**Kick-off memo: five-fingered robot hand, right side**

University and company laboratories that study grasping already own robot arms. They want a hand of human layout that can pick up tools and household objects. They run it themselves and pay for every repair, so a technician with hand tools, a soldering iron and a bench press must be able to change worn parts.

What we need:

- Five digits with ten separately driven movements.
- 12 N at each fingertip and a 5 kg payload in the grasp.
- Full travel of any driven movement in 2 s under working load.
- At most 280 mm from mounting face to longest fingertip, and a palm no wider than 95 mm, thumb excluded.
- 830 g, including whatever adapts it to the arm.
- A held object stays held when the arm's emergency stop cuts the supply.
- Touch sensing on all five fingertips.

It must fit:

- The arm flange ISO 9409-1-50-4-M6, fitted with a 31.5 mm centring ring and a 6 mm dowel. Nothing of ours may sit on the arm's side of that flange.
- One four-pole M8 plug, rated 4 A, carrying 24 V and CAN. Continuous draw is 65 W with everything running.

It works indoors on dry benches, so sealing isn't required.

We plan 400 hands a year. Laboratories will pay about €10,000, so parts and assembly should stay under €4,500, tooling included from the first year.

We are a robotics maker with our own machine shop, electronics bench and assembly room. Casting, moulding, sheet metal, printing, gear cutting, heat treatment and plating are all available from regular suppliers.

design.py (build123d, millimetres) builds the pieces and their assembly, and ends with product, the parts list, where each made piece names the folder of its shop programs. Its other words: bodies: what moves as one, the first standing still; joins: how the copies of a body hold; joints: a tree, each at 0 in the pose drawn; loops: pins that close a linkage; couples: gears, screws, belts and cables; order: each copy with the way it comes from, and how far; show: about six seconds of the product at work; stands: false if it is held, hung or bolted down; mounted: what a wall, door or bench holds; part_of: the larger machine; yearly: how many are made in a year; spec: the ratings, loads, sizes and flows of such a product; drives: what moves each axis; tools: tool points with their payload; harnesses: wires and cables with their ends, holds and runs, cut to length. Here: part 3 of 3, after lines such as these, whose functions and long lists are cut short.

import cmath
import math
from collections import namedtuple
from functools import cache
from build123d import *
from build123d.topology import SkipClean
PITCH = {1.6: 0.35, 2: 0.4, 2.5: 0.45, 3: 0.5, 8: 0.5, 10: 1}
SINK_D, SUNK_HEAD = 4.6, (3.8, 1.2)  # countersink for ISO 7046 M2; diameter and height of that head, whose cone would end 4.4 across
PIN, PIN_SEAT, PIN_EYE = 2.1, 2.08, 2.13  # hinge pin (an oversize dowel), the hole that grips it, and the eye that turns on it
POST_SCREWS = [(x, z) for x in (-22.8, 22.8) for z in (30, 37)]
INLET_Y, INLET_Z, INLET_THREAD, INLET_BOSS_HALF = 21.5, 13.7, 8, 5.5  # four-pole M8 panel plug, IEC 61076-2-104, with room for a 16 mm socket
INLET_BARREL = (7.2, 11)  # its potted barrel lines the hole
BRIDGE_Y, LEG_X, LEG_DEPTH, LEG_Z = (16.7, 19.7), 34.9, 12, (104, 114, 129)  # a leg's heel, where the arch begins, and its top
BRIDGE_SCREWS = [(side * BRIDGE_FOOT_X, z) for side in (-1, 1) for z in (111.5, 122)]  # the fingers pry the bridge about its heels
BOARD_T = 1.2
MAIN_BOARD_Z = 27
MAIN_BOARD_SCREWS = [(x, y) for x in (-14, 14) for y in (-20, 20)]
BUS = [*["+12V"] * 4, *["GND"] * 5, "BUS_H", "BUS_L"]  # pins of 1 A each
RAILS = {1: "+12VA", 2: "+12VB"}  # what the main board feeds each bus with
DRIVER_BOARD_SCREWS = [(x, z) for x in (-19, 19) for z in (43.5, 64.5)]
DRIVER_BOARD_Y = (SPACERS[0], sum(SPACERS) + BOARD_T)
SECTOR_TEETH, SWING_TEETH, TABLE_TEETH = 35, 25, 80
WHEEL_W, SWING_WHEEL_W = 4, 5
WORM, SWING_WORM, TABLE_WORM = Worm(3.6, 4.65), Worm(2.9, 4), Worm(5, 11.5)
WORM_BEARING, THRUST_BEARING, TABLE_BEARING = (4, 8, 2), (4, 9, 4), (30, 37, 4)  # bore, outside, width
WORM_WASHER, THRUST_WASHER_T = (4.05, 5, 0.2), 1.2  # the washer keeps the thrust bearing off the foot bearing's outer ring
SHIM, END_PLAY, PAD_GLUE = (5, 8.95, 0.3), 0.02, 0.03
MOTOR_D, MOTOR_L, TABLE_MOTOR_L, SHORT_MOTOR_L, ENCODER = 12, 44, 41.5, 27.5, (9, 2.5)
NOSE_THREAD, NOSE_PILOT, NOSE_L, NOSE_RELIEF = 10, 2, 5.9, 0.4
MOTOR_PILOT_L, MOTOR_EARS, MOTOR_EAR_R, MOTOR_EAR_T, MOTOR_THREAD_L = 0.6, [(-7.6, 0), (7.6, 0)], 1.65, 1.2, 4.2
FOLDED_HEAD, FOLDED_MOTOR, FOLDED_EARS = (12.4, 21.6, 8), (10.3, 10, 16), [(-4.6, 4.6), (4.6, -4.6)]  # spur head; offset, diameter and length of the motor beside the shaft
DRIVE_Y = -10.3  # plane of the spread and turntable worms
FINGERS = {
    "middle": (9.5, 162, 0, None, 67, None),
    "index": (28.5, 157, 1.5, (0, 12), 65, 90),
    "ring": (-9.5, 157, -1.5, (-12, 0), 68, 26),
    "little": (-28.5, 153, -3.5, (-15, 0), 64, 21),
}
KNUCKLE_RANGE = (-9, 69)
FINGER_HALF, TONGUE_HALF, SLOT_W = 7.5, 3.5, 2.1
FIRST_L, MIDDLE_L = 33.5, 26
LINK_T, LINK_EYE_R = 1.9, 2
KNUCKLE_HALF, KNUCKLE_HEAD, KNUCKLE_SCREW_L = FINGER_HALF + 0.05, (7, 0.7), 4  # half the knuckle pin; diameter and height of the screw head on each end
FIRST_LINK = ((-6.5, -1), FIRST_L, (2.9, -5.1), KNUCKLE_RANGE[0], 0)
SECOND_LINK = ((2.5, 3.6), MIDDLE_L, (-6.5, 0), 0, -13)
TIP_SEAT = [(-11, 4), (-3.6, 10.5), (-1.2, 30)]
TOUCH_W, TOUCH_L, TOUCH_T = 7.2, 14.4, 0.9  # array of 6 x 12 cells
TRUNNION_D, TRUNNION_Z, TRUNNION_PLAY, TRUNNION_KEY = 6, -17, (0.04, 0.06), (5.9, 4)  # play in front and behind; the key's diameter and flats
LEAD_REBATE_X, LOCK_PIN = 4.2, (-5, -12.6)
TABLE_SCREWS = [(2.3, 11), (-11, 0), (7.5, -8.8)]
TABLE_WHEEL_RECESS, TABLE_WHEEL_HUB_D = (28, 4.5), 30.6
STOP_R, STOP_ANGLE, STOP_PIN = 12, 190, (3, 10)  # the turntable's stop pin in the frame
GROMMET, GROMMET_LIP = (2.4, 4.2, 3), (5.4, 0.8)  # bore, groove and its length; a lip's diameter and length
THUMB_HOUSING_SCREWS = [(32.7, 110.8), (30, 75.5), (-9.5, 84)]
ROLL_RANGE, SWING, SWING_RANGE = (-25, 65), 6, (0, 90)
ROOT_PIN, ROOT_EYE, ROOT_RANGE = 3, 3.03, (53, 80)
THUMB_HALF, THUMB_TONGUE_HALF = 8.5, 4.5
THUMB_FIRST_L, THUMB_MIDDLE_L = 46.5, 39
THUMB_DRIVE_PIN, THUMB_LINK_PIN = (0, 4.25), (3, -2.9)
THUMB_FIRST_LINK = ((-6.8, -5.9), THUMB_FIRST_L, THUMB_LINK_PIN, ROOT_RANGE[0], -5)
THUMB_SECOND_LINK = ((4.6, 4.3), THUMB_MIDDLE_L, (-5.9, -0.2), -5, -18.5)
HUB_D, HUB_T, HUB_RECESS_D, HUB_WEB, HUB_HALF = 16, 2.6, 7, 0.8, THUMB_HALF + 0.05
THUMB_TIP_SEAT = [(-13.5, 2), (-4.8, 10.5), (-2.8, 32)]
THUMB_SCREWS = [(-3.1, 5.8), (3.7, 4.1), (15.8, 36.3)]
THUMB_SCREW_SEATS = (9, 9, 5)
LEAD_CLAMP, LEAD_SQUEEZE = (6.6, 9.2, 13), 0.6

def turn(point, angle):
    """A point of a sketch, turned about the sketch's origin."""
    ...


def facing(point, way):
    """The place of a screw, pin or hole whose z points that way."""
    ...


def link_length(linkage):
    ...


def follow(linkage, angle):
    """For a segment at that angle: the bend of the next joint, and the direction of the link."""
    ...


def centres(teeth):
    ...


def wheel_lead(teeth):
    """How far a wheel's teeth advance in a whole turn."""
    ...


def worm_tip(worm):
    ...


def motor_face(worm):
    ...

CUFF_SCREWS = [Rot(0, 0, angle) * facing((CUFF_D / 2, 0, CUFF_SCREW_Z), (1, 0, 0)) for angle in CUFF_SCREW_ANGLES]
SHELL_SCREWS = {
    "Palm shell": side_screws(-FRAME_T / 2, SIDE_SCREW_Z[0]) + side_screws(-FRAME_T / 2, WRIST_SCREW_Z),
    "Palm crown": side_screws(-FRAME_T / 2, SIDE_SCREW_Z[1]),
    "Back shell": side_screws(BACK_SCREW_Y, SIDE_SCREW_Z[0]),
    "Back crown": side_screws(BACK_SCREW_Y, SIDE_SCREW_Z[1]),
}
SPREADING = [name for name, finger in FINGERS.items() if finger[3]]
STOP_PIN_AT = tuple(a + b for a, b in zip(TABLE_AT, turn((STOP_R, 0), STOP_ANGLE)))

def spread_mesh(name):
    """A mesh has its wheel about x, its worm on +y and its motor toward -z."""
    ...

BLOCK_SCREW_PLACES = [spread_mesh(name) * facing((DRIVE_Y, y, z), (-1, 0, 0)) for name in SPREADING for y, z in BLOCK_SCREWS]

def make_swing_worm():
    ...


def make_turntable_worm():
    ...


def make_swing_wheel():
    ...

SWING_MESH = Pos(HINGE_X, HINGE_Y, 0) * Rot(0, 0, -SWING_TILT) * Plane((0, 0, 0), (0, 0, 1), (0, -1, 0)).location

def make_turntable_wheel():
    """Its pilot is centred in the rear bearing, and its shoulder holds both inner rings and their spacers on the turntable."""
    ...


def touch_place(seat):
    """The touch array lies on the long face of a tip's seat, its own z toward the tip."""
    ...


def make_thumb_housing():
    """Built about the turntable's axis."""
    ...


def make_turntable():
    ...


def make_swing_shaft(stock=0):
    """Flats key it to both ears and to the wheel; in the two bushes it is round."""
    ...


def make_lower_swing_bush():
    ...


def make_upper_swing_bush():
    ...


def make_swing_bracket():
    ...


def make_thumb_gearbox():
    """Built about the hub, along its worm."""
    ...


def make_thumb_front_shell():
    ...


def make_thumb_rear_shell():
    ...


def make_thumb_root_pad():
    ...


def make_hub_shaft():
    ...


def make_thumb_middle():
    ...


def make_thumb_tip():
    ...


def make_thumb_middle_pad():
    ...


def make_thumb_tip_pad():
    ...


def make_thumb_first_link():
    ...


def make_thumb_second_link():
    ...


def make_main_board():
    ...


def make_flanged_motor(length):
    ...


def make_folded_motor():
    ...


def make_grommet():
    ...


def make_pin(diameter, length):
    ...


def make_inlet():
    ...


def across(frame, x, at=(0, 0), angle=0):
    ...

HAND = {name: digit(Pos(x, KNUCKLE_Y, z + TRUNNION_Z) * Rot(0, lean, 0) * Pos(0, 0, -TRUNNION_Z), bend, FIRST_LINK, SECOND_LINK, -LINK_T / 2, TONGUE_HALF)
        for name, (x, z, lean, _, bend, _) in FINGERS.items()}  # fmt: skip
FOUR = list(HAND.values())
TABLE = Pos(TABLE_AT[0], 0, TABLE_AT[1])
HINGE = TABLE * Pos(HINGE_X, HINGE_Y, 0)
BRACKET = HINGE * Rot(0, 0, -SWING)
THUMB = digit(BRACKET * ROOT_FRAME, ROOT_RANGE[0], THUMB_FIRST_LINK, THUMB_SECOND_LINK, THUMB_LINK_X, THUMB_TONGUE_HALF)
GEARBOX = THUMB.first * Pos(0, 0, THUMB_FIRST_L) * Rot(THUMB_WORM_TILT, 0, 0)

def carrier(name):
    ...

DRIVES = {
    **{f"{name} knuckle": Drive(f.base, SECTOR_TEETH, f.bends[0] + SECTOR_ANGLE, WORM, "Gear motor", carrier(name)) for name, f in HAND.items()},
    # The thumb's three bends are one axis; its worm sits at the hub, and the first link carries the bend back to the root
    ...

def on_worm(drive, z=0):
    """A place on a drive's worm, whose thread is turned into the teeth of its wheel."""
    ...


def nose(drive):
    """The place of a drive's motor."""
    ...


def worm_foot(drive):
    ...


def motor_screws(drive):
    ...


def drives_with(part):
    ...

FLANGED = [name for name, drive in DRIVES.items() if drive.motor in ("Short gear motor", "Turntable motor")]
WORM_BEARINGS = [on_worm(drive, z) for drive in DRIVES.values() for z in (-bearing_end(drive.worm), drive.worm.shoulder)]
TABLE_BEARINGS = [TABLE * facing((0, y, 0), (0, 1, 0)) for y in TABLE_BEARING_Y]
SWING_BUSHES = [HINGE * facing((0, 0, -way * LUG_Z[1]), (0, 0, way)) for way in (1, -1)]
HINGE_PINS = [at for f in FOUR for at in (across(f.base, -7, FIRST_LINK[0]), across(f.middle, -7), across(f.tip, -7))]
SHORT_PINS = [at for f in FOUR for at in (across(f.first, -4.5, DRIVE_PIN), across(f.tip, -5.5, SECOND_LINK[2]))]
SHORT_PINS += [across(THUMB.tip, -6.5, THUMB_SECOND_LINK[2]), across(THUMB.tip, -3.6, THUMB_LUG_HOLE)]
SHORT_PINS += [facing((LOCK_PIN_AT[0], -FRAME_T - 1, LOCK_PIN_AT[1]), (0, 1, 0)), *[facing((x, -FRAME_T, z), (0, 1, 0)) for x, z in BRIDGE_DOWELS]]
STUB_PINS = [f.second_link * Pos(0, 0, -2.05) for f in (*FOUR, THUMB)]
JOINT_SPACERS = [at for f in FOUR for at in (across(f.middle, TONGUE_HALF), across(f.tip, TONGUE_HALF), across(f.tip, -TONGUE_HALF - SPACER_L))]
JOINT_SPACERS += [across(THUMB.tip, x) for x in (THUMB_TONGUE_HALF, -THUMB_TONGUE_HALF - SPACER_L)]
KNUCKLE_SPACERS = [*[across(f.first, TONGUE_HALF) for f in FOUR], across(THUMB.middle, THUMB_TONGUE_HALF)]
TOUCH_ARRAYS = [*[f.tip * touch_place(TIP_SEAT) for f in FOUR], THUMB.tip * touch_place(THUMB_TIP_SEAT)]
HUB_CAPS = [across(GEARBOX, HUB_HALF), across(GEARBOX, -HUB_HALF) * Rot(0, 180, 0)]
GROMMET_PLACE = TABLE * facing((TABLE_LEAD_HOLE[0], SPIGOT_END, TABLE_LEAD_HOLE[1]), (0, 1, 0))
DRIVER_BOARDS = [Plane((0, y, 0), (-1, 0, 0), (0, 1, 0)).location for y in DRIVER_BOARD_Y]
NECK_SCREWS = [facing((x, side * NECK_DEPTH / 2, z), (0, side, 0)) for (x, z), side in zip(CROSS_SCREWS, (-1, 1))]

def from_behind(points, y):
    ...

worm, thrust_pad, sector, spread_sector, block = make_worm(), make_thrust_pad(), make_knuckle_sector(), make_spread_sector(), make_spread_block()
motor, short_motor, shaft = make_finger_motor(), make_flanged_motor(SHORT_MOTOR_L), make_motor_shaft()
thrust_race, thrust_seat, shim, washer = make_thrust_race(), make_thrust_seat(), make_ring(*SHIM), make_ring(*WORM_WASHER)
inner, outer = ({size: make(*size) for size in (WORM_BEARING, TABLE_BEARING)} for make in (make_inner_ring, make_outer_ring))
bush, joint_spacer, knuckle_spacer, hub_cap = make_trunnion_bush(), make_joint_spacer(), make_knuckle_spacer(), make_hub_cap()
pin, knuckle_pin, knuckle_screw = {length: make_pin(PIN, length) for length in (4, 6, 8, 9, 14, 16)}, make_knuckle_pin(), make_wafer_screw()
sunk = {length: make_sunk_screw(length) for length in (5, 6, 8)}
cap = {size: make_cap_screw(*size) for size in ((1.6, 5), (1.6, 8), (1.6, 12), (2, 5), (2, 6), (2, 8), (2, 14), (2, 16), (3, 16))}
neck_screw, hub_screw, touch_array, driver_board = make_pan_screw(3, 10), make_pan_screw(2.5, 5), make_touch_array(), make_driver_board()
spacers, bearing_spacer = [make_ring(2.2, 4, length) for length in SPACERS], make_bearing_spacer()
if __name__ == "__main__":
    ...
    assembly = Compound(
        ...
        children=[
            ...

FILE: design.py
            on_worm(DRIVES["thumb swing"]) * make_swing_worm(),  # Swing worm-1
            *[on_worm(drive, worm_tip(drive.worm) + END_PLAY) * thrust_pad for drive in DRIVES.values()],  # Thrust pad
            on_worm(DRIVES["thumb turntable"]) * make_turntable_worm(),  # Turntable worm-1
            TABLE * make_thumb_housing(),  # Thumb housing-1
            TABLE * make_turntable(),  # Turntable-1
            TABLE * Pos(0, DRIVE_Y, 0) * Rot(90, 0, 0) * make_turntable_wheel(),  # Turntable wheel-1
            SWING_BUSHES[0] * make_lower_swing_bush(),  # Lower swing bush-1
            SWING_BUSHES[1] * make_upper_swing_bush(),  # Upper swing bush-1
            BRACKET * make_swing_wheel(),  # Swing wheel-1
            BRACKET * make_swing_shaft(),  # Swing shaft-1
            BRACKET * make_swing_bracket(),  # Swing bracket-1
            GEARBOX * make_thumb_gearbox(),  # Thumb gearbox-1
            THUMB.first * make_thumb_front_shell(),  # Thumb front shell-1
            THUMB.first * make_thumb_rear_shell(),  # Thumb rear shell-1
            THUMB.first * make_thumb_root_pad(),  # Thumb root pad-1
            across(GEARBOX, 0) * make_hub_shaft(),  # Hub shaft-1
            *[at * hub_cap for at in HUB_CAPS],  # Hub cap
            THUMB.middle * make_thumb_middle(),  # Thumb middle-1
            THUMB.middle * make_thumb_middle_pad(),  # Thumb middle pad-1
            THUMB.tip * make_thumb_tip(),  # Thumb tip-1
            THUMB.tip * make_thumb_tip_pad(),  # Thumb tip pad-1
            THUMB.first_link * make_thumb_first_link(),  # Thumb first link-1
            THUMB.second_link * make_thumb_second_link(),  # Thumb second link-1
            *[at * joint_spacer for at in JOINT_SPACERS],  # Joint spacer
            *[at * knuckle_spacer for at in KNUCKLE_SPACERS],  # Knuckle spacer
            Pos(0, 0, MAIN_BOARD_Z) * make_main_board(),  # Main board-1
            DRIVER_BOARDS[0] * driver_board,  # Inner driver board-1
            DRIVER_BOARDS[1] * driver_board,  # Outer driver board-1
            *[nose(drive) * motor for drive in drives_with("Gear motor")],  # Gear motor
            *[worm_foot(drive) * shaft for drive in drives_with("Gear motor")],  # Gear motor shaft
            nose(DRIVES["thumb turntable"]) * make_flanged_motor(TABLE_MOTOR_L),  # Turntable motor-1
            worm_foot(DRIVES["thumb turntable"]) * shaft,  # Turntable motor shaft-1
            *[nose(drive) * short_motor for drive in drives_with("Short gear motor")],  # Short gear motor
            *[worm_foot(drive) * shaft for drive in drives_with("Short gear motor")],  # Short gear motor shaft
            nose(DRIVES["index spread"]) * make_folded_motor(),  # Folded gear motor-1
            worm_foot(DRIVES["index spread"]) * shaft,  # Folded gear motor shaft-1
            *[at * inner[WORM_BEARING] for at in WORM_BEARINGS],  # Worm bearing inner

            *[at * outer[WORM_BEARING] for at in WORM_BEARINGS],  # Worm bearing outer
            *[nose(drive) * Pos(0, 0, SHIM[2] + THRUST_WASHER_T + 0.03) * thrust_race for drive in DRIVES.values()],  # Thrust bearing inner
            *[nose(drive) * Pos(0, 0, SHIM[2]) * thrust_seat for drive in DRIVES.values()],  # Thrust bearing outer
            *[nose(drive) * shim for drive in DRIVES.values()],  # Shim
            *[nose(drive) * Pos(0, 0, SHIM[2] + THRUST_BEARING[2]) * washer for drive in DRIVES.values()],  # Worm washer
            *[at * inner[TABLE_BEARING] for at in TABLE_BEARINGS],  # Turntable bearing inner
            *[at * outer[TABLE_BEARING] for at in TABLE_BEARINGS],  # Turntable bearing outer
            *[at * Pos(0, 0, TABLE_BEARING[2]) * bearing_spacer for at in TABLE_BEARINGS],  # Bearing spacer
            facing((STOP_PIN_AT[0], 0, STOP_PIN_AT[1]), (0, -1, 0)) * make_pin(*STOP_PIN),  # Stop pin-1
            *[at * touch_array for at in TOUCH_ARRAYS],  # Touch array
            facing((0, INLET_Y, INLET_Z), (0, 1, 0)) * make_inlet(),  # Inlet-1
            GROMMET_PLACE * make_grommet(),  # Grommet-1
            *[across(f.base, 0) * knuckle_pin for f in FOUR],  # Knuckle pin
            *[f.base * facing((side * KNUCKLE_HALF, 0, 0), (side, 0, 0)) * knuckle_screw for f in FOUR for side in (1, -1)],  # Knuckle screw
            *[at * pin[14] for at in HINGE_PINS],  # Hinge pin
            *[at * pin[8] for at in SHORT_PINS],  # Short pin
            *[across(f.middle, -3, FIRST_LINK[2]) * pin[6] for f in FOUR],  # Link pin
            *[at * pin[4] for at in STUB_PINS],  # Stub pin
            *[across(THUMB.middle, -THUMB_TONGUE_HALF, at) * pin[9] for at in (THUMB_DRIVE_PIN, THUMB_LINK_PIN)],  # Thumb sector pin
            across(THUMB.tip, -8) * pin[16],  # Thumb tip pin-1
            across(THUMB.base, -8, THUMB_FIRST_LINK[0]) * pin[16],  # Thumb link pin-1
            across(THUMB.base, -8) * make_pin(ROOT_PIN, 16),  # Thumb root pin-1
            *[at * sunk[5] for at in CUFF_SCREWS],  # Cuff screw
            *[at * sunk[6] for places in SHELL_SCREWS.values() for at in places],  # Shell screw
            *[at * sunk[8] for at in BLOCK_SCREW_PLACES],  # Block screw
            *[at * cap[1.6, 5] for name in FLANGED for at in motor_screws(DRIVES[name])],  # Motor screw
            *[at * cap[1.6, 12] for at in motor_screws(DRIVES["index spread"])],  # Long motor screw
            *[at * neck_screw for at in NECK_SCREWS],  # Neck screw
            *[at * Pos(0, 0, HUB_WEB) * hub_screw for at in HUB_CAPS],  # Hub screw
            *[at * cap[3, 16] for at in from_behind(POST_SCREWS, 0)],  # Post screw
            *[at * cap[2, 16] for at in from_behind(BRIDGE_SCREWS, LEG_DEPTH)],  # Bridge screw
            *[at * cap[2, 8] for at in from_behind(THUMB_HOUSING_SCREWS, 0)],  # Housing screw
            *[TABLE * at * cap[2, 6] for at in from_behind(TABLE_SCREWS, DRIVE_Y + WHEEL_W / 2 - TABLE_WHEEL_RECESS[1])],  # Wheel screw
            *[at * cap[2, 14] for at in from_behind(DRIVER_BOARD_SCREWS, DRIVER_BOARD_Y[1] + BOARD_T)],  # Stack screw
            *[Pos(x, y, MAIN_BOARD_Z + BOARD_T) * cap[2, 5] for x, y in MAIN_BOARD_SCREWS],  # Board screw
            *[across(THUMB.first, seat, at) * cap[1.6, 12] for at, seat in zip(THUMB_SCREWS[:2], THUMB_SCREW_SEATS)],  # Thumb screw
            across(THUMB.first, THUMB_SCREW_SEATS[2], THUMB_SCREWS[2]) * cap[1.6, 8],  # Thumb back screw-1
            *[at * spacers[0] for at in from_behind(DRIVER_BOARD_SCREWS, 0)],  # Short board spacer
            *[at * spacers[1] for at in from_behind(DRIVER_BOARD_SCREWS, DRIVER_BOARD_Y[0] + BOARD_T)],  # Long board spacer
        ]
    )


# ---- Pieces ----
def made(material, finish, *names):
    return {name: {"folder": name.lower().replace(" ", "_"), "material": material, "finish": finish} for name in names}


def male(size, start, end):
    return [{"male": True, "d": size, "pitch": PITCH[size], "from": [0, 0, start], "to": [0, 0, end]}]


# Mass; the motor's size, free speed, resistance and idle current; its gearhead's kind, ratio and efficiency; rated and peak current
Motor = namedtuple("Motor", "grams size rpm ohms idle head ratio efficiency amps")
MOTOR_VOLTS = 12
MOTOR_DATA = {
    "Gear motor": Motor(23, "12x25", 22000, 4.5, 0.02, "planetary head with threaded nose", 64, 0.73, (0.62, 0.8)),
    "Turntable motor": Motor(22, "12x25", 22000, 4.5, 0.02, "flanged planetary head", 21, 0.81, (0.62, 0.68)),
    "Short gear motor": Motor(12, "12x16", 32000, 6, 0.02, "flanged spur head", 135, 0.65, (0.39, 0.51)),
    "Folded gear motor": Motor(12, "10x16", 30000, 9.3, 0.015, "folded spur head", 210, 0.6, (0.26, 0.35)),
}


def motor_output(motor, amps):
    """Torque in N m and speed in rad/s of the bare motor at that current."""
    constant = (MOTOR_VOLTS - motor.idle * motor.ohms) / math.radians(6 * motor.rpm)
    return constant * (amps - motor.idle), (MOTOR_VOLTS - amps * motor.ohms) / constant


def gear_motor(name, **more):
    data = MOTOR_DATA[name]
    watts = math.prod(motor_output(data, data.amps[0]))
    sold_as = f"gear motor, coreless {data.size} {MOTOR_VOLTS} V {watts:.1f} W, {data.head} {data.ratio}:1, with magnetic encoder and leads"
    case = {"bought": sold_as, "material": "stainless steel 304", "finish": "blackened steel", "grams": data.grams, **more}
    return {name: case, f"{name} shaft": {"bought": sold_as, "material": "stainless steel 420", "finish": "steel", "grams": 0.3}}


def bearing(name, sold_as, grams):
    return {f"{name} {ring}": {"bought": sold_as, "material": "bearing steel 100Cr6", "finish": "steel", "grams": grams / 2} for ring in ("inner", "outer")}


def dowel(diameter, length):
    series = "oversize" if diameter == PIN else "ISO8734"
    return {"bought": f"{series} {diameter}x{length} hardened and ground dowel pin m6", "material": "bearing steel 100Cr6", "finish": "steel"}


def sunk_screw(length):
    return {"bought": f"ISO7046 M2x{length} countersunk cross-recess screw", "material": "stainless steel 304", "finish": "stainless steel", "threads": male(2, 1 - SINK_D / 2, -length - 0.1)}


PIECES = {
    **made("aluminium 6061-T6", "#15171c anodised aluminium", "Base disc"),
    **made("aluminium 6061-T6", "aluminium", "Neck", "Palm shell", "Palm crown", "Bridge", "Thumb housing", "Bearing spacer"),
    **made("PA12", "light grey plastic", "Cuff", "Back shell", "Back crown"),  # printed
    **made("aluminium 7075-T6", "aluminium", "Finger housing", "First segment", "Middle segment", "Fingertip", "Turntable", "Swing bracket", "Thumb gearbox"),
    **made("aluminium 7075-T6", "aluminium", "Thumb front shell", "Thumb rear shell", "Thumb middle", "Thumb tip", "Hub cap", "Frame", "Spread block", "Index block"),
    **made("rubber", "black rubber", "Back insert"),  # silicone wouldn't stay glued to the printed back shell
    **made("silicone", "black rubber", "Palm pad", "First pad", "Middle pad", "Tip pad", "Thumb root pad", "Thumb middle pad", "Thumb tip pad"),
    **made("stainless spring steel 301", "stainless steel", "First link", "Second link", "Thumb first link", "Thumb second link"),
    **made("hardened shaft steel", "steel", "Hub shaft", "Knuckle pin"),
    **made("stainless steel 420", "stainless steel", "Swing shaft"),
    **made("tool steel O1", "steel", "Worm", "Swing worm", "Turntable worm", "Thrust pad"),
    **made("case-hardening steel 16MnCr5", "steel", "Knuckle sector", "Thumb sector", "Spread sector", "Swing wheel"),
    **made("phosphor bronze", "bronze", "Turntable wheel", "Trunnion bush", "Lower swing bush", "Upper swing bush"),
    **made("acetal (POM)", "light grey plastic", "Joint spacer", "Knuckle spacer"),
    **made("FR4", "green plastic", "Main board", "Inner driver board", "Outer driver board"),
    **gear_motor("Gear motor", threads=male(NOSE_THREAD, NOSE_RELIEF - NOSE_L, -NOSE_PILOT)),
    **gear_motor("Turntable motor"),
    **gear_motor("Short gear motor"),
    **gear_motor("Folded gear motor"),
    **bearing("Worm bearing", "ball bearing MR84 4x8x2", 0.4),
    **bearing("Thrust bearing", "thrust ball bearing F4-9M 4x9x4, grooved, C0 640 N", 1),
    "Shim": {"bought": "shim washer 5x9x0.3, picked from 0.1 to 0.5 in steps of 0.02", "material": "stainless steel 304", "finish": "steel"},
    "Worm washer": {"bought": "shim washer 4x5x0.2", "material": "stainless steel 304", "finish": "steel"},
    **bearing("Turntable bearing", "thin-section ball bearing 6706ZZ 30x37x4", 8),
    "Touch array": {"bought": "piezoresistive touch sensor 6 x 12 cells, 20 N, I2C 3.3 V, with lead", "material": "FR4", "finish": "#b8742c plastic", "grams": 0.2},
    "Inlet": {"bought": "M8 4-pole panel plug 30 V 4 A, with leads", "material": "brass C360", "finish": "nickel", "grams": 5, "threads": male(INLET_THREAD, 0, -4.5)},
    "Grommet": {"bought": "rubber grommet, bore 2.4, for a 4.2 hole in 3 mm", "material": "rubber", "finish": "black rubber"},
    "Hinge pin": dowel(PIN, 14),
    "Short pin": dowel(PIN, 8),
    "Link pin": dowel(PIN, 6),
    "Stub pin": dowel(PIN, 4),
    "Thumb sector pin": dowel(PIN, 9),
    "Thumb tip pin": dowel(PIN, 16),
    "Thumb link pin": dowel(PIN, 16),
    "Thumb root pin": dowel(ROOT_PIN, 16),
    "Stop pin": dowel(*STOP_PIN),
    "Cuff screw": sunk_screw(5),
    "Shell screw": sunk_screw(6),
    "Block screw": sunk_screw(8),
    "Knuckle screw": {"bought": "M2x4 cross-recess screw with a 7 mm wafer head", "material": "stainless steel 304", "finish": "stainless steel", "threads": male(2, 0, -KNUCKLE_SCREW_L)},
    "Neck screw": {"bought": "ISO7045 M3x10"},
    "Hub screw": {"bought": "ISO7045 M2.5x5"},
    "Post screw": {"bought": "ISO4762 M3x16"},
    "Bridge screw": {"bought": "ISO4762 M2x16"},
    "Board screw": {"bought": "ISO4762 M2x5"},
    "Housing screw": {"bought": "ISO4762 M2x8"},
    "Wheel screw": {"bought": "ISO4762 M2x6"},
    "Stack screw": {"bought": "ISO4762 M2x14"},
    "Motor screw": {"bought": "ISO4762 M1.6x5"},
    "Long motor screw": {"bought": "ISO4762 M1.6x12"},
    "Thumb screw": {"bought": "ISO4762 M1.6x12"},
    "Thumb back screw": {"bought": "ISO4762 M1.6x8"},
    "Short board spacer": {"bought": "nylon spacer 2.2x4x3", "material": "PA6", "finish": "white plastic"},
    "Long board spacer": {"bought": "nylon spacer 2.2x4x5", "material": "PA6", "finish": "white plastic"},
}


# ---- Bodies, joins and joints ----
def point(place, x=0, y=0, z=0):
    return [round(v, 4) for v in (place * Pos(x, y, z)).position]


def way(place, x, y, z):
    return [round(v, 6) for v in ((place * Pos(x, y, z)).position - place.position).normalized()]


def copies(piece, *numbers):
    return [f"{piece}-{k}" for k in numbers]


def up_to(piece, count):
    return copies(piece, *range(1, count + 1))


Train = namedtuple("Train", "worm wheel motor shaft inner outer washer shim pad screws housing")
WHEELS = [*up_to("Knuckle sector", 4), "Thumb sector-1", "Turntable wheel-1", *up_to("Spread sector", 3), "Swing wheel-1"]
WORMS = [*up_to("Worm", 5), "Turntable worm-1", *copies("Worm", 6, 7, 8), "Swing worm-1"]
WORM_HOUSINGS = [*up_to("Finger housing", 4), "Thumb gearbox-1", "Thumb housing-1", "Index block-1", *up_to("Spread block", 2), "Turntable-1"]
MOTOR_SCREWS = {**{name: copies("Motor screw", 2 * k - 1, 2 * k) for k, name in enumerate(FLANGED, 1)}, "index spread": up_to("Long motor screw", 2)}


def train(name):
    """The copies of one drive; its rings are those of the foot, head and thrust bearing."""
    k, drive = list(DRIVES).index(name), DRIVES[name]
    motor, number = drive.motor, [n for n, d in DRIVES.items() if d.motor == drive.motor].index(name) + 1
    rings = [[*copies(f"Worm bearing {ring}", 2 * k + 1, 2 * k + 2), f"Thrust bearing {ring}-{k + 1}"] for ring in ("inner", "outer")]
    return Train(WORMS[k], WHEELS[k], f"{motor}-{number}", f"{motor} shaft-{number}", *rings, f"Worm washer-{k + 1}", f"Shim-{k + 1}", f"Thrust pad-{k + 1}", MOTOR_SCREWS.get(name, []), WORM_HOUSINGS[k])


BODIES, JOINS, JOINTS, LOOPS, COUPLES = {"palm": ["Frame-1"]}, [], [], [], []


def body(name, *members):
    BODIES.setdefault(name, []).extend(members)


def fix(name, host, how, *guests):
    """Joins copies to their host, on that body."""
    body(name, *guests)
    JOINS.extend([guest, host, how] for guest in guests)


# The folded fingers lie in the thumb's way; the controller keeps the little finger 0 to 12 degrees further out than the ring finger
FINGERS_OPEN = {f"{name} knuckle": KNUCKLE_RANGE[0] - finger[4] for name, finger in FINGERS.items()}
MOVE_FIRST = {"thumb turntable": FINGERS_OPEN, "thumb middle joint": FINGERS_OPEN, "ring spread": {"little spread": -8.6}, "little spread": {"ring spread": -4}}


def hinge(name, on, moves, place, axis=(1, 0, 0), ends=None, now=0):
    travel = {"range": [outward(round(10 * (end - now), 3)) / 10 for outward, end in zip((math.floor, math.ceil), ends)]} if ends else {}
    JOINTS.append({"name": name, "type": "hinge", "on": on, "moves": moves, "at": point(place), "axis": way(place, *axis), **travel})
    if name in MOVE_FIRST:
        JOINTS[-1]["after"] = MOVE_FIRST[name]


def coupled_joints(name, root, on, frames, ends, first_link, second_link):
    """Three segments, tied together by two crossed links."""
    first, middle, tip = f"{name} first", f"{name} middle", f"{name} tip"
    middle_ends = [follow(first_link, end)[0] for end in ends]
    tip_ends = [follow(second_link, end)[0] for end in middle_ends]
    hinge(f"{name} {root}", on, first, frames.first, ends=ends, now=frames.bends[0])
    hinge(f"{name} middle joint", first, middle, frames.middle, ends=middle_ends, now=frames.bends[1])
    hinge(f"{name} end joint", middle, tip, frames.tip, ends=tip_ends, now=frames.bends[2])
    for bar, start, end, place, linkage in ((f"{name} first link", on, middle, frames.first_link, first_link), (f"{name} second link", first, tip, frames.second_link, second_link)):
        hinge(f"{bar} pivot", start, bar, place * Pos(0, 0, LINK_T / 2), (0, 0, 1))
        LOOPS.append({"between": [bar, end], "at": point(place, link_length(linkage), 0, LINK_T / 2), "axis": way(place, 0, 0, 1)})


# Every screw and motor nose is also set with threadlocker, which no join names
fix("palm", "Palm shell-1", "glue", "Palm pad-1")
fix("palm", "Back shell-1", "glue", "Back insert-1")
fix("palm", "Frame-1", "press", *copies("Trunnion bush", 1, 2, 3, 4), *copies("Short pin", 11, 12, 13), "Stop pin-1")
fix("palm", "Bridge-1", "press", *copies("Trunnion bush", 5, 6, 7, 8))
for k, (name, frames) in enumerate(HAND.items(), 1):
    body(carrier(name), f"Finger housing-{k}", *copies("Knuckle screw", 2 * k - 1, 2 * k))
    fix(carrier(name), f"Finger housing-{k}", "press", f"Knuckle pin-{k}", f"Hinge pin-{3 * k - 2}")
    if name in SPREADING:
        fix(carrier(name), f"Finger housing-{k}", "press", f"Spread sector-{k - 1}")
        hinge(f"{name} spread", "palm", carrier(name), frames.base * Pos(0, 0, TRUNNION_Z), (0, 1, 0), FINGERS[name][3], FINGERS[name][2])
    body(f"{name} first", f"First segment-{k}", f"Knuckle spacer-{k}")
    fix(f"{name} first", f"First segment-{k}", "press", f"Short pin-{2 * k - 1}", f"Hinge pin-{3 * k - 1}", f"Stub pin-{k}")
    fix(f"{name} first", f"Short pin-{2 * k - 1}", "press", f"Knuckle sector-{k}")
    fix(f"{name} first", f"First segment-{k}", "glue", f"First pad-{k}")
    body(f"{name} middle", f"Middle segment-{k}", *copies("Joint spacer", 3 * k - 2, 3 * k - 1, 3 * k))
    fix(f"{name} middle", f"Middle segment-{k}", "press", f"Link pin-{k}")
    fix(f"{name} middle", f"Middle segment-{k}", "glue", f"Middle pad-{k}")
    body(f"{name} tip", f"Fingertip-{k}")
    fix(f"{name} tip", f"Fingertip-{k}", "press", f"Hinge pin-{3 * k}", f"Short pin-{2 * k}")
    fix(f"{name} tip", f"Fingertip-{k}", "glue", f"Tip pad-{k}", f"Touch array-{k}")
    body(f"{name} first link", f"First link-{k}")
    body(f"{name} second link", f"Second link-{k}")
    coupled_joints(name, "knuckle", carrier(name), frames, KNUCKLE_RANGE, FIRST_LINK, SECOND_LINK)

fix("palm", "Thumb housing-1", "glue", *up_to("Turntable bearing outer", 2))  # the compound cures after the inner rings are clamped
body("turntable", "Turntable-1", "Turntable wheel-1", *up_to("Wheel screw", 3), *up_to("Bearing spacer", 2))
fix("turntable", "Turntable-1", "press", *up_to("Turntable bearing inner", 2), "Lower swing bush-1", "Upper swing bush-1")
fix("turntable", "Turntable wheel-1", "snap", "Grommet-1")
body("thumb bracket", "Swing bracket-1")
fix("thumb bracket", "Swing bracket-1", "press", "Swing shaft-1", "Thumb root pin-1", "Thumb link pin-1")
fix("thumb bracket", "Swing shaft-1", "press", "Swing wheel-1")
body("thumb first", "Thumb gearbox-1", "Thumb front shell-1", "Thumb rear shell-1", "Thumb back screw-1", *up_to("Thumb screw", 2), *up_to("Hub cap", 2), *up_to("Hub screw", 2))
fix("thumb first", "Thumb gearbox-1", "press", "Hub shaft-1", "Stub pin-5")
fix("thumb first", "Thumb rear shell-1", "glue", "Thumb root pad-1")
body("thumb middle", "Thumb middle-1", "Knuckle spacer-5", *copies("Joint spacer", 13, 14))
fix("thumb middle", "Thumb middle-1", "press", *up_to("Thumb sector pin", 2))
fix("thumb middle", "Thumb sector pin-1", "press", "Thumb sector-1")
fix("thumb middle", "Thumb middle-1", "glue", "Thumb middle pad-1")
body("thumb tip", "Thumb tip-1")
fix("thumb tip", "Thumb tip-1", "press", "Thumb tip pin-1", *copies("Short pin", 9, 10))
fix("thumb tip", "Thumb tip-1", "glue", "Thumb tip pad-1", "Touch array-5")
body("thumb first link", "Thumb first link-1")
body("thumb second link", "Thumb second link-1")
hinge("thumb turntable", "palm", "turntable", TABLE_BEARINGS[1], (0, 0, -1), ROLL_RANGE)
hinge("thumb swing", "turntable", "thumb bracket", HINGE, (0, 0, -1), SWING_RANGE, SWING)
coupled_joints("thumb", "root bend", "thumb bracket", THUMB, ROOT_RANGE, THUMB_FIRST_LINK, THUMB_SECOND_LINK)

for name, drive in DRIVES.items():
    parts, rotor = train(name), f"{name} worm"
    body(drive.on, parts.motor, parts.shim, *parts.outer, *parts.screws)
    fix(drive.on, parts.housing, "glue", parts.pad)
    body(rotor, parts.worm, parts.shaft, parts.washer)
    fix(rotor, parts.worm, "glue", *parts.inner)
    hinge(rotor, drive.on, rotor, on_worm(drive, -drive.worm.shoulder - WORM_BEARING[2] / 2), (0, 0, 1))
    sense = Vector(next(joint["axis"] for joint in JOINTS if joint["name"] == name)).dot(Vector(way(drive.mesh, 1, 0, 0)))
    COUPLES.append({"follows": rotor, "drive": name, "ratio": -drive.teeth * round(sense), "between": [parts.worm, parts.wheel]})

WORM_EFFICIENCY = 0.38  # polished flanks in MoS2 grease, friction 0.1; at 0.15 the peak current still gives the fingertip force


def rating(name):
    """The speed is that under the rated torque; unloaded, a joint runs about a quarter faster."""
    drive, parts = DRIVES[name], train(name)
    motor = MOTOR_DATA[drive.motor]
    (rated, speed), (peak, _) = (motor_output(motor, amps) for amps in motor.amps)
    ratio, efficiency = motor.ratio * drive.teeth, motor.efficiency * WORM_EFFICIENCY
    return {"joint": name, "by": [parts.motor, parts.shaft], "rated": round(rated * ratio * efficiency, 2), "peak": round(peak * ratio * efficiency, 2), "speed": round(math.degrees(speed) / ratio)}


# ---- Order of assembly ----
UP, DOWN, FRONT, BACK = [0, 0, 1], [0, 0, -1], [0, -1, 0], [0, 1, 0]


def put(what, source=None, travel=30):
    return {"put": [what] if isinstance(what, str) else what, **({"from": source, "travel": travel} if source else {})}


def screws_in(piece, places, first=1):
    return [put(f"{piece}-{k}", way(place, 0, 0, 1), 15) for k, place in enumerate(places, first)]


def worm_steps(name):
    """Both ball bearings are bonded against the worm's shoulders on the bench, and it slides into its bore before its wheel is there."""
    parts, mouth, head = train(name), way(DRIVES[name].mesh, 0, 0, -1), way(DRIVES[name].mesh, 0, 0, 1)
    foot_bearing, head_bearing, thrust_bearing = (put(list(rings), source, 12) for rings, source in zip(zip(parts.inner, parts.outer), (mouth, head, mouth)))
    spindle = [put(parts.worm), head_bearing, foot_bearing, put(parts.washer, mouth, 12), thrust_bearing]
    return [put(parts.pad, mouth, 40), {"group": f"{name} spindle", "steps": spindle}, put(f"@{name} spindle", mouth, 40), put(parts.shim, mouth, 20)]


def motor_steps(name):
    parts, mouth = train(name), way(DRIVES[name].mesh, 0, 0, -1)
    return [put(what, mouth, 30) for what in ([parts.motor, parts.shaft], parts.screws) if what]


def drive_steps(name):
    return [put(train(name).housing), *worm_steps(name), *motor_steps(name)]


def wheel_step(name, path):
    """A wheel that goes in along its axis turns a little as its teeth enter the worm."""
    return {"put": [train(name).wheel], "path": path, "lead": round(wheel_lead(DRIVES[name].teeth)), "at": point(DRIVES[name].mesh)}


def finger_steps(k, name):
    f = HAND[name]
    right, left = way(f.base, 1, 0, 0), way(f.base, -1, 0, 0)
    steps = [
        put(f"Middle segment-{k}"),
        put(f"First link-{k}", way(f.middle, 0, 0, -1)),
        put(f"Link pin-{k}", right, 15),
        put([f"Second link-{k}", *copies("Joint spacer", 3 * k - 2, 3 * k - 1)], way(f.middle, 0, -1, 0)),
        put(f"Joint spacer-{3 * k}", left, 10),
        put(f"Fingertip-{k}", way(f.tip, 0, 0, 1)),
        put([f"Hinge pin-{3 * k}", f"Short pin-{2 * k}"], left, 20),
        put(f"First segment-{k}", way(f.first, 0, 0, -1), 45),
        put([f"Hinge pin-{3 * k - 1}", f"Stub pin-{k}"], left, 20),
        put(f"Knuckle sector-{k}", way(f.first, 0, 1, -1)),
        put([f"Short pin-{2 * k - 1}", f"Knuckle spacer-{k}"], right, 15),
        put(f"Touch array-{k}", way(f.tip, 0, -1, 0), 8),
        put(f"Tip pad-{k}", way(TOUCH_ARRAYS[k - 1], 0, -1, 0), 8),
        put(f"Middle pad-{k}", way(f.middle, 0, -1, 0), 5),
        put(f"First pad-{k}", right, 20),
    ]
    pinned = [*drive_steps(f"{name} knuckle"), put(f"@{name} finger", FRONT, 40), put([f"Knuckle pin-{k}", f"Hinge pin-{3 * k - 2}"], right, 20)]
    pinned += [put(f"Knuckle screw-{2 * k - 1}", right, 15), put(f"Knuckle screw-{2 * k}", left, 15)]
    return [{"group": f"{name} finger", "steps": steps}, {"group": f"{name} module", "steps": pinned}, {"put": [f"@{name} module"], "path": [[0, 13.2, 0], [0, 0, 70]]}]


def spread_steps(k, name):
    """The throated sector is laid into its worm from the side, and goes onto the frame with its drive."""
    steps = [*drive_steps(f"{name} spread"), put(f"Spread sector-{k}", way(spread_mesh(name), 0, -1, 0), 15)]
    return [{"group": f"{name} spread drive", "steps": steps}, put(f"@{name} spread drive", FRONT), put(copies("Block screw", 2 * k - 1, 2 * k), BACK)]


def thumb_steps():
    near, far = way(THUMB.base, 1, 0, 0), way(THUMB.base, -1, 0, 0)
    outer = [
        put("Thumb middle-1"),
        put("Thumb sector-1", way(THUMB.middle, 0, 0, -1)),
        put("Thumb first link-1", way(THUMB.middle, 0, 0, -1)),
        put([*up_to("Thumb sector pin", 2), "Knuckle spacer-5", "Joint spacer-13"], near, 15),
        put("Thumb second link-1", way(THUMB.middle, 0, -1, 0)),
        put("Joint spacer-14", far, 10),
        put("Thumb tip-1", way(THUMB.tip, 0, 0, 1)),
        put(["Thumb tip pin-1", *copies("Short pin", 9, 10)], near, 20),
        put("Touch array-5", way(TOUCH_ARRAYS[4], 0, -1, 0)),
        put("Thumb tip pad-1", way(TOUCH_ARRAYS[4], 0, -1, 0)),
        put("Thumb middle pad-1", way(THUMB.middle, 0, -1, 0)),
    ]
    whole = [
        *drive_steps("thumb middle joint"),
        {"put": ["@thumb end"], "path": [[far_out * v for v in way(GEARBOX, 0, *turn((-1, 0), -slope))] for far_out, slope in ((1, 20), (30, 55))]},
        put(["Hub shaft-1", "Stub pin-5"], far, 20),
        put("Swing bracket-1", way(BRACKET, -1, 0, 0)),
        put(["Thumb link pin-1", "Thumb root pin-1"], far, 20),
        put("Thumb rear shell-1", far),
        put("Thumb front shell-1", near),
        put([*up_to("Thumb screw", 2), "Thumb back screw-1", "Hub cap-1"], near, 20),
        put("Hub cap-2", far, 10),
        *screws_in("Hub screw", HUB_CAPS),
        put("Thumb root pad-1", way(THUMB.first, 0, -1, 0)),
    ]
    return [{"group": "thumb end", "steps": outer}, {"group": "thumb", "steps": whole}, put("Swing wheel-1", way(SWING_MESH, 0, -1, 0)), put("@thumb", way(BRACKET, 1, 0, 0), 40), put("Swing shaft-1", DOWN)]


ORDER = [
    put("Neck-1"),
    put("Inlet-1", BACK),
    put("Main board-1", UP),
    put(up_to("Board screw", 4), UP),
    {"group": "frame", "steps": [put("Frame-1"), put([*up_to("Trunnion bush", 4), *copies("Short pin", 11, 12, 13), "Stop pin-1"], BACK)]},
    put("@frame", UP),
    put(up_to("Post screw", 4), BACK),
    *[step for k, name in reversed(list(enumerate(SPREADING, 1))) for step in spread_steps(k, name)],
    {
        "group": "turntable",
        "steps": [
            put("Turntable-1"),
            put("Lower swing bush-1", DOWN),
            put("Upper swing bush-1", UP),
            *worm_steps("thumb swing"),
            put(["Turntable bearing inner-1", "Turntable bearing outer-1"], BACK),
            put("Bearing spacer-1", BACK),
        ],
    },
    {
        "group": "thumb base",
        "steps": [
            put("Thumb housing-1"),
            put("@turntable", FRONT),
            put(["Turntable bearing inner-2", "Turntable bearing outer-2"], BACK),
            put("Bearing spacer-2", BACK),
            *worm_steps("thumb turntable"),
            wheel_step("thumb turntable", [[0, 20, 0]]),
            put([*up_to("Wheel screw", 3), "Grommet-1"], BACK),
            *motor_steps("thumb turntable"),
            *motor_steps("thumb swing"),
        ],
    },
    put("@thumb base", FRONT, 40),
    put(up_to("Housing screw", 3), BACK),
    # As a finger goes in, its key is pressed into its spread sector, which an anvil backs from the open front
    *[step for name in sorted(HAND, key=FINGERS.get) for step in finger_steps(list(HAND).index(name) + 1, name)],
    {"group": "bridge", "steps": [put("Bridge-1"), put(copies("Trunnion bush", 5, 6, 7, 8), FRONT)]},
    put("@bridge", BACK),
    put(up_to("Bridge screw", 4), BACK),
    # The fingers are then run open from a bench supply, and the palm is closed
    put("Palm crown-1", FRONT, 40),
    *screws_in("Shell screw", SHELL_SCREWS["Palm crown"], 5),
    put("Palm shell-1", FRONT, 45),
    *screws_in("Shell screw", SHELL_SCREWS["Palm shell"]),
    put("Palm pad-1", FRONT),
    *thumb_steps(),
    put(up_to("Short board spacer", 4), BACK),
    put("Inner driver board-1", BACK),
    put(up_to("Long board spacer", 4), BACK),
    put("Outer driver board-1", BACK),
    put(up_to("Stack screw", 4), BACK),
    put("Back shell-1", BACK, 40),
    *screws_in("Shell screw", SHELL_SCREWS["Back shell"], 7),
    put("Back crown-1", BACK, 40),
    *screws_in("Shell screw", SHELL_SCREWS["Back crown"], 9),
    put("Back insert-1", BACK),
    put("Cuff-1", DOWN, 60),
    *screws_in("Cuff screw", CUFF_SCREWS),
    put("Base disc-1", DOWN),
    *screws_in("Neck screw", NECK_SCREWS),
]


# Rails: 24 V, 2.7 A with all ten motors at their rated torque, from the inlet through a 4 A fuse. The main board has a 12 V, 4 A
#   converter for each driver board: the inner one takes 2.1 A (2.6 A at peak) and the outer one 2.9 A (3.8 A at peak).
#   Each board makes its own 3.3 V, 0.2 A; the main board makes it from the 24 V.
# Every motor has an H-bridge, switched at 100 kHz with slow decay. The bridge reports the current through a filter, and the controller
#   holds its mean to the rated or peak value, 5000 times a second. With windings of 50 to 150 uH the ripple's crest stays under
#   1.1, 0.8 and 0.65 A in the three sizes of motor; the bridge's own chopper is set above that, and acts only on a fault.
# A motor shares one socket with its encoder and its digit's touch array.
# The worms lock themselves, so there are no brakes; the arm's stop button cuts the 24 V.
# The encoders are zeroed at low current: digits against their open end, spread against the next finger, the turntable on its pin.
LEAD_X, THUMB_LEAD_X = TONGUE_HALF + SLOT_W / 2, THUMB_TONGUE_HALF + SLOT_W / 2
SOLDERED = {"by": "solder"}  # a digit's touch lead is threaded alone; its motor's leads are then soldered on, and both go into one plug
DRIVERS = {1: "Inner driver board-1", 2: "Outer driver board-1"}
CHANNELS = {  # from socket J1 to J5
    1: ["thumb swing", "index spread", "ring spread", "little spread", "thumb turntable"],
    2: ["index knuckle", "middle knuckle", "ring knuckle", "little knuckle", "thumb middle joint"],
}
SUPPLY_VOLTS, LOGIC_AMPS, CONVERTER_EFFICIENCY = 24, 0.06, 0.94


def rail_amps(board):
    return LOGIC_AMPS + sum(MOTOR_DATA[DRIVES[name].motor].amps[0] for name in CHANNELS[board])


SUPPLY_WATTS = round(MOTOR_VOLTS * (LOGIC_AMPS + sum(map(rail_amps, CHANNELS))) / CONVERTER_EFFICIENCY)


def channel(name):
    """The driver board and the socket of a drive."""
    return next((board, names.index(name) + 1) for board, names in CHANNELS.items() if name in names)


def socket(name):
    board, number = channel(name)
    return {"board": DRIVERS[board], "ref": f"J{number}", "fitted_in_place": True, "keyed": "numbered sleeves", "after": (DRIVERS[1], "Stack screw-1")[board - 1]}


def motor_end(name, side=None, row=(1, 0, 0)):
    """The leads leave the encoder's cap at its end, or toward one side."""
    drive, (offset, _, can) = DRIVES[name], FOLDED_MOTOR
    lengths = {"Gear motor": MOTOR_L, "Turntable motor": TABLE_MOTOR_L, "Short gear motor": SHORT_MOTOR_L}
    cap = nose(drive) * (Pos(0, 0, -lengths[drive.motor]) if drive.motor in lengths else Pos(0, offset, can - MOTOR_PILOT_L))
    at = Vector(point(cap, 0, 0, ENCODER[1] / 2)) + Vector(side) * ENCODER[0] / 2 if side else point(cap)
    return {"on": train(name).motor, "by": "lead", "at": list(at), "out": side or way(cap, 0, 0, -1), "row": list(row), "pitch": 0.7}


def touch_end(k, tip, x, seat):
    return {"on": f"Touch array-{k}", "by": "lead", "at": point(tip * touch_place(seat), x, 0.8, 0.5), "out": way(tip, 0, 0.05, -1), "row": way(tip, 1, 0, 0), "pitch": 0.4}


def lead_wires(name, touch=False):
    amps, (_, n) = MOTOR_DATA[DRIVES[name].motor].amps[0], channel(name)
    motor = [(f"MA{n}", "red", amps), (f"MB{n}", "black", amps), ("+3V3", "orange", 0.02), ("GND", "brown", 0.02), (f"A{n}", "yellow", 0.01), (f"B{n}", "green", 0.01)]
    array = [(net, "black", 0.01) for net in ("+3V3", "GND", "SCL", f"SDA{n}")]
    ends = [("motor", 0, motor), ("touch", len(motor), array * touch)]
    return [[net, f"plug.{skip + k}", f"{end}.{k}", f"AWG{30 if load > 0.5 else 32} PTFE flex {colour}", load] for end, skip, wires in ends for k, (net, colour, load) in enumerate(wires, 1)]


def finger_harness(name, motor_length, touch_length):
    """The touch lead lies in the side slot, before the end joint and behind the other two, so that its length changes little."""
    f, k = HAND[name], list(HAND).index(name) + 1
    slot = [point(frame, LEAD_X, y, z) for frame, y, z in ((f.tip, -3.1, 1), (f.middle, -2.5, MIDDLE_L - 4), (f.middle, 4.5, 2), (f.first, 4.5, FIRST_L - 2), (f.first, 4.5, 2), (f.base, 4.5, -1))]
    rebate, case = point(f.base, LEAD_REBATE_X + 0.9, 3.4, -16), point(f.base, 4.2, 4.5, -25)
    # The motor's leads lie across its encoder's cap in a bead of silicone, so that spreading doesn't flex their solder joints
    cap = f.base * Pos(0, centres(SECTOR_TEETH), motor_face(WORM) - MOTOR_L - 1)
    pads = {"at": point(cap, 0, -3, 0), "out": way(cap, 0, 1, 0)}
    bead = {"by": "glue", "on": f"Gear motor-{k}", "at": point(cap, 0, 3.5, 0), "along": way(cap, 0, 1, 0)}
    bow = point(cap, -1, 10, -8)  # away from the touch lead
    return {
        "name": f"{name.capitalize()} finger",
        "after": f"Knuckle pin-{k}",
        "ends": {"plug": socket(f"{name} knuckle"), "motor": motor_end(f"{name} knuckle") | SOLDERED | pads, "touch": touch_end(k, f.tip, LEAD_X, TIP_SEAT)},
        "holds": {"case": {"tie": f"Gear motor-{k}", "at": case, "along": way(f.base, 0, 0, -1)}, "cap": bead},
        "runs": [["touch", 104.5, *slot, rebate, "case", touch_length, point(f.base, 4, 4.4, -46), point(f.base, 3, 8, -60), "plug"], ["motor", 5.6, "cap", motor_length, bow, "plug"]],
        "wires": lead_wires(f"{name} knuckle", True),
    }


def motor_harness(name, length, *points, **exit_way):
    ends = {"plug": socket(name), "motor": motor_end(name, **exit_way)}
    return {"name": name.capitalize(), "after": "Housing screw-1", "ends": ends, "runs": [["motor", length, *points, "plug"]], "wires": lead_wires(name)}


def thumb_harness():
    """Both leads leave the root behind its pivot, loop under the swing hinge and pass through the turntable."""
    first = THUMB.first
    slot = [point(frame, THUMB_LEAD_X, y, z) for frame, y, z in ((THUMB.tip, -3.1, 1), (THUMB.middle, 1, 21), (first, 4, THUMB_FIRST_L), (first, -3, 32))]
    loop = [point(first, *at) for at in ((3, -7, 13), (6, -6, 22), (8, 1, 26), (8, 8.5, 22))]
    root = [point(first, 4.5, 7, 4.1), point(first, 3, 4.9, -0.3), point(BRACKET, 11, -5, -11.5), point(BRACKET, 4, -1, -14.5), point(TABLE, 0, -24, -11.5)]
    behind = [[17.3, -5, 83.5], [16, 8, 84], [8, 18, 76], [-4, 20, 55], [-7, 20, 40], [-7, 16, 35.5]]
    motor = motor_end("thumb middle joint", way(GEARBOX, 0, -1, 0), way(GEARBOX, 1, 0, 0)) | SOLDERED
    return {
        "name": "Thumb",
        "after": "Thumb root pin-1",
        "ends": {"plug": socket("thumb middle joint"), "motor": motor, "touch": touch_end(5, THUMB.tip, THUMB_LEAD_X, THUMB_TIP_SEAT)},
        "holds": {
            "case": {"by": "Thumb front shell-1", "at": point(first, *LEAD_CLAMP), "along": way(GEARBOX, 0, 0, -1), "after": "Thumb front shell-1"},
            "table": {"by": "Grommet-1", "at": point(GROMMET_PLACE, 0, 0, GROMMET[2] / 2), "along": BACK, "after": "Swing shaft-1"},
        },
        "runs": [{"via": ["touch", 97, *slot, loop[-1], "case"], "cover": "tape"}, ["motor", 48, *loop, "case"], {"via": ["case", 65, *root, "table"], "cover": "braid"}, ["table", 97, *behind, "plug"]],
        "wires": lead_wires("thumb middle joint", True),
    }

def bus_harness(board, length, *points):
    power = {net: round(rail_amps(board) / BUS.count(net), 2) for net in ("+12V", "GND")}
    colours = {"+12V": "red", "GND": "black", "BUS_H": "yellow", "BUS_L": "green"}
    wires = [(f"{RAILS[board]}>{net}" if net == "+12V" else net, colours[net], power.get(net, 0.05)) for net in BUS]
    return {
        "name": f"Bus {board}",
        "after": DRIVERS[board],
        "ends": {"main": {"board": "Main board-1", "ref": f"J{board + 1}", "keyed": "both sockets are wired alike", "after": "Board screw-1"}, "driver": {"board": DRIVERS[board], "ref": "J6", "keyed": "both sockets are wired alike"}},
        "runs": [["main", length, *points, "driver"]],
        "wires": [[net, f"main.{k}", f"driver.{k}", f"AWG30 PTFE {colour}", amps] for k, (net, colour, amps) in enumerate(wires, 1)],
    }


INLET_AMPS = round(SUPPLY_WATTS / SUPPLY_VOLTS, 1)
INLET_WIRES = [("+24V", 1, "brown", INLET_AMPS), ("GND", 3, "blue", INLET_AMPS), ("CAN_H", 2, "white", 0.05), ("CAN_L", 4, "black", 0.05)]
HARNESSES = [
    {
        "name": "Inlet",
        "after": "Board screw-1",
        "ends": {"inlet": {"on": "Inlet-1", "by": "lead", "at": [0, INLET_Y - INLET_BARREL[1], INLET_Z], "out": FRONT, "row": [1, 0, 0], "pitch": 1.4}, "plug": {"board": "Main board-1", "ref": "J1", "fitted_in_place": True}},
        "runs": [["inlet", 33, [0, -2, 13], [0, -9.5, 18], "plug"]],
        "wires": [[net, f"inlet.{pin}", f"plug.{k}", f"AWG22 PTFE {colour}", amps] for k, (net, pin, colour, amps) in enumerate(INLET_WIRES, 1)],
    },
    bus_harness(1, 24, [7.5, 4, 32]),
    bus_harness(2, 37, [-5, 6, 32], [5, 12, 34]),
    finger_harness("index", 31, 63),
    finger_harness("middle", 35, 63),
    finger_harness("ring", 32, 63),
    finger_harness("little", 27, 58),
    thumb_harness(),
    motor_harness("thumb swing", 33, [17.5, 8.5, 94], [15, 11, 90], [20, 7, 85], side=way(SWING_MESH, 0, 1, 0), row=UP),
    motor_harness("index spread", 95, [30, -19, 119], [12, -19, 118.5], [6.5, -14, 118], [6.8, -2, 118], [3, 2.5, 110], [4, 5, 90], side=FRONT, row=UP),
    motor_harness("ring spread", 37, [-19.5, -7, 95], [-17, 0, 92], [-9, 5, 86]),
    motor_harness("little spread", 35, [-31, -8, 91], [-24, -3, 90], [-21.5, 5, 85]),
    motor_harness("thumb turntable", 19, [-4, 2, 34.5], side=BACK),
]


# ---- The hand at work ----
def fingers_at(angle, names=FINGERS):
    return {f"{name} knuckle": angle - FINGERS[name][4] for name in names}


SPREAD_WIDE = {f"{name} spread": sum(FINGERS[name][3]) - FINGERS[name][2] for name in SPREADING}
TIP_FORCE, PINCH_BEND = 12, 24.7
TIPS = {pad: array * Pos(0, 0, TOUCH_L / 2) for pad, array in zip([*up_to("Tip pad", 4), "Thumb tip pad-1"], TOUCH_ARRAYS)}
PINCH = {pad: TIPS[pad] for pad in ("Tip pad-2", "Thumb tip pad-1")}
TIP_LOADS = [{"on": pad, "newtons": TIP_FORCE, "way": way(place, 0, 1, 0), "at": point(place)} for pad, place in PINCH.items()]

product = {
    "name": "Dexterous robot hand, ten drives",
    "yearly": 400,
    "part_of": "robot arm",
    "pieces": PIECES,
    "bodies": BODIES,
    "joins": JOINS,
    "joints": JOINTS,
    "loops": LOOPS,
    "couples": COUPLES,
    "drives": [rating(name) for name in DRIVES],
    "tools": [{"on": "Palm pad-1", "at": [0, -30, 125], "payload_kg": 5}, *[{"on": pad, "at": point(place), "payload_kg": round(TIP_FORCE / 9.81, 2)} for pad, place in TIPS.items()]],
    "harnesses": HARNESSES,
    "order": ORDER,
    "stands": False,
    "mounted": ["Base disc-1"],
    "show": [
        {"move": FINGERS_OPEN, "seconds": 1.4},
        {"move": SPREAD_WIDE, "seconds": 0.5},
        {"move": {**dict.fromkeys(SPREAD_WIDE, 0), "thumb swing": 70}, "seconds": 1.3},
        {"move": {"thumb turntable": 35}, "seconds": 0.6},
        {"move": {"thumb turntable": 9, "thumb swing": 27}, "seconds": 0.8},
        {"move": {**fingers_at(PINCH_BEND, ["index"]), **fingers_at(8, ["middle", "ring", "little"]), "thumb middle joint": 19}, "seconds": 0.7},
        {"move": {**fingers_at(10), "thumb middle joint": 0, "thumb swing": 0, "thumb turntable": 0}, "seconds": 0.6},
        {"move": {f"{name} knuckle": 0 for name in FINGERS}, "seconds": 1.1},
    ],
    "spec": {"grams": 830, "volts": SUPPLY_VOLTS, "watts": SUPPLY_WATTS, "loads": TIP_LOADS, "mates": [["Base disc-1", "PCD 50"]]},
}
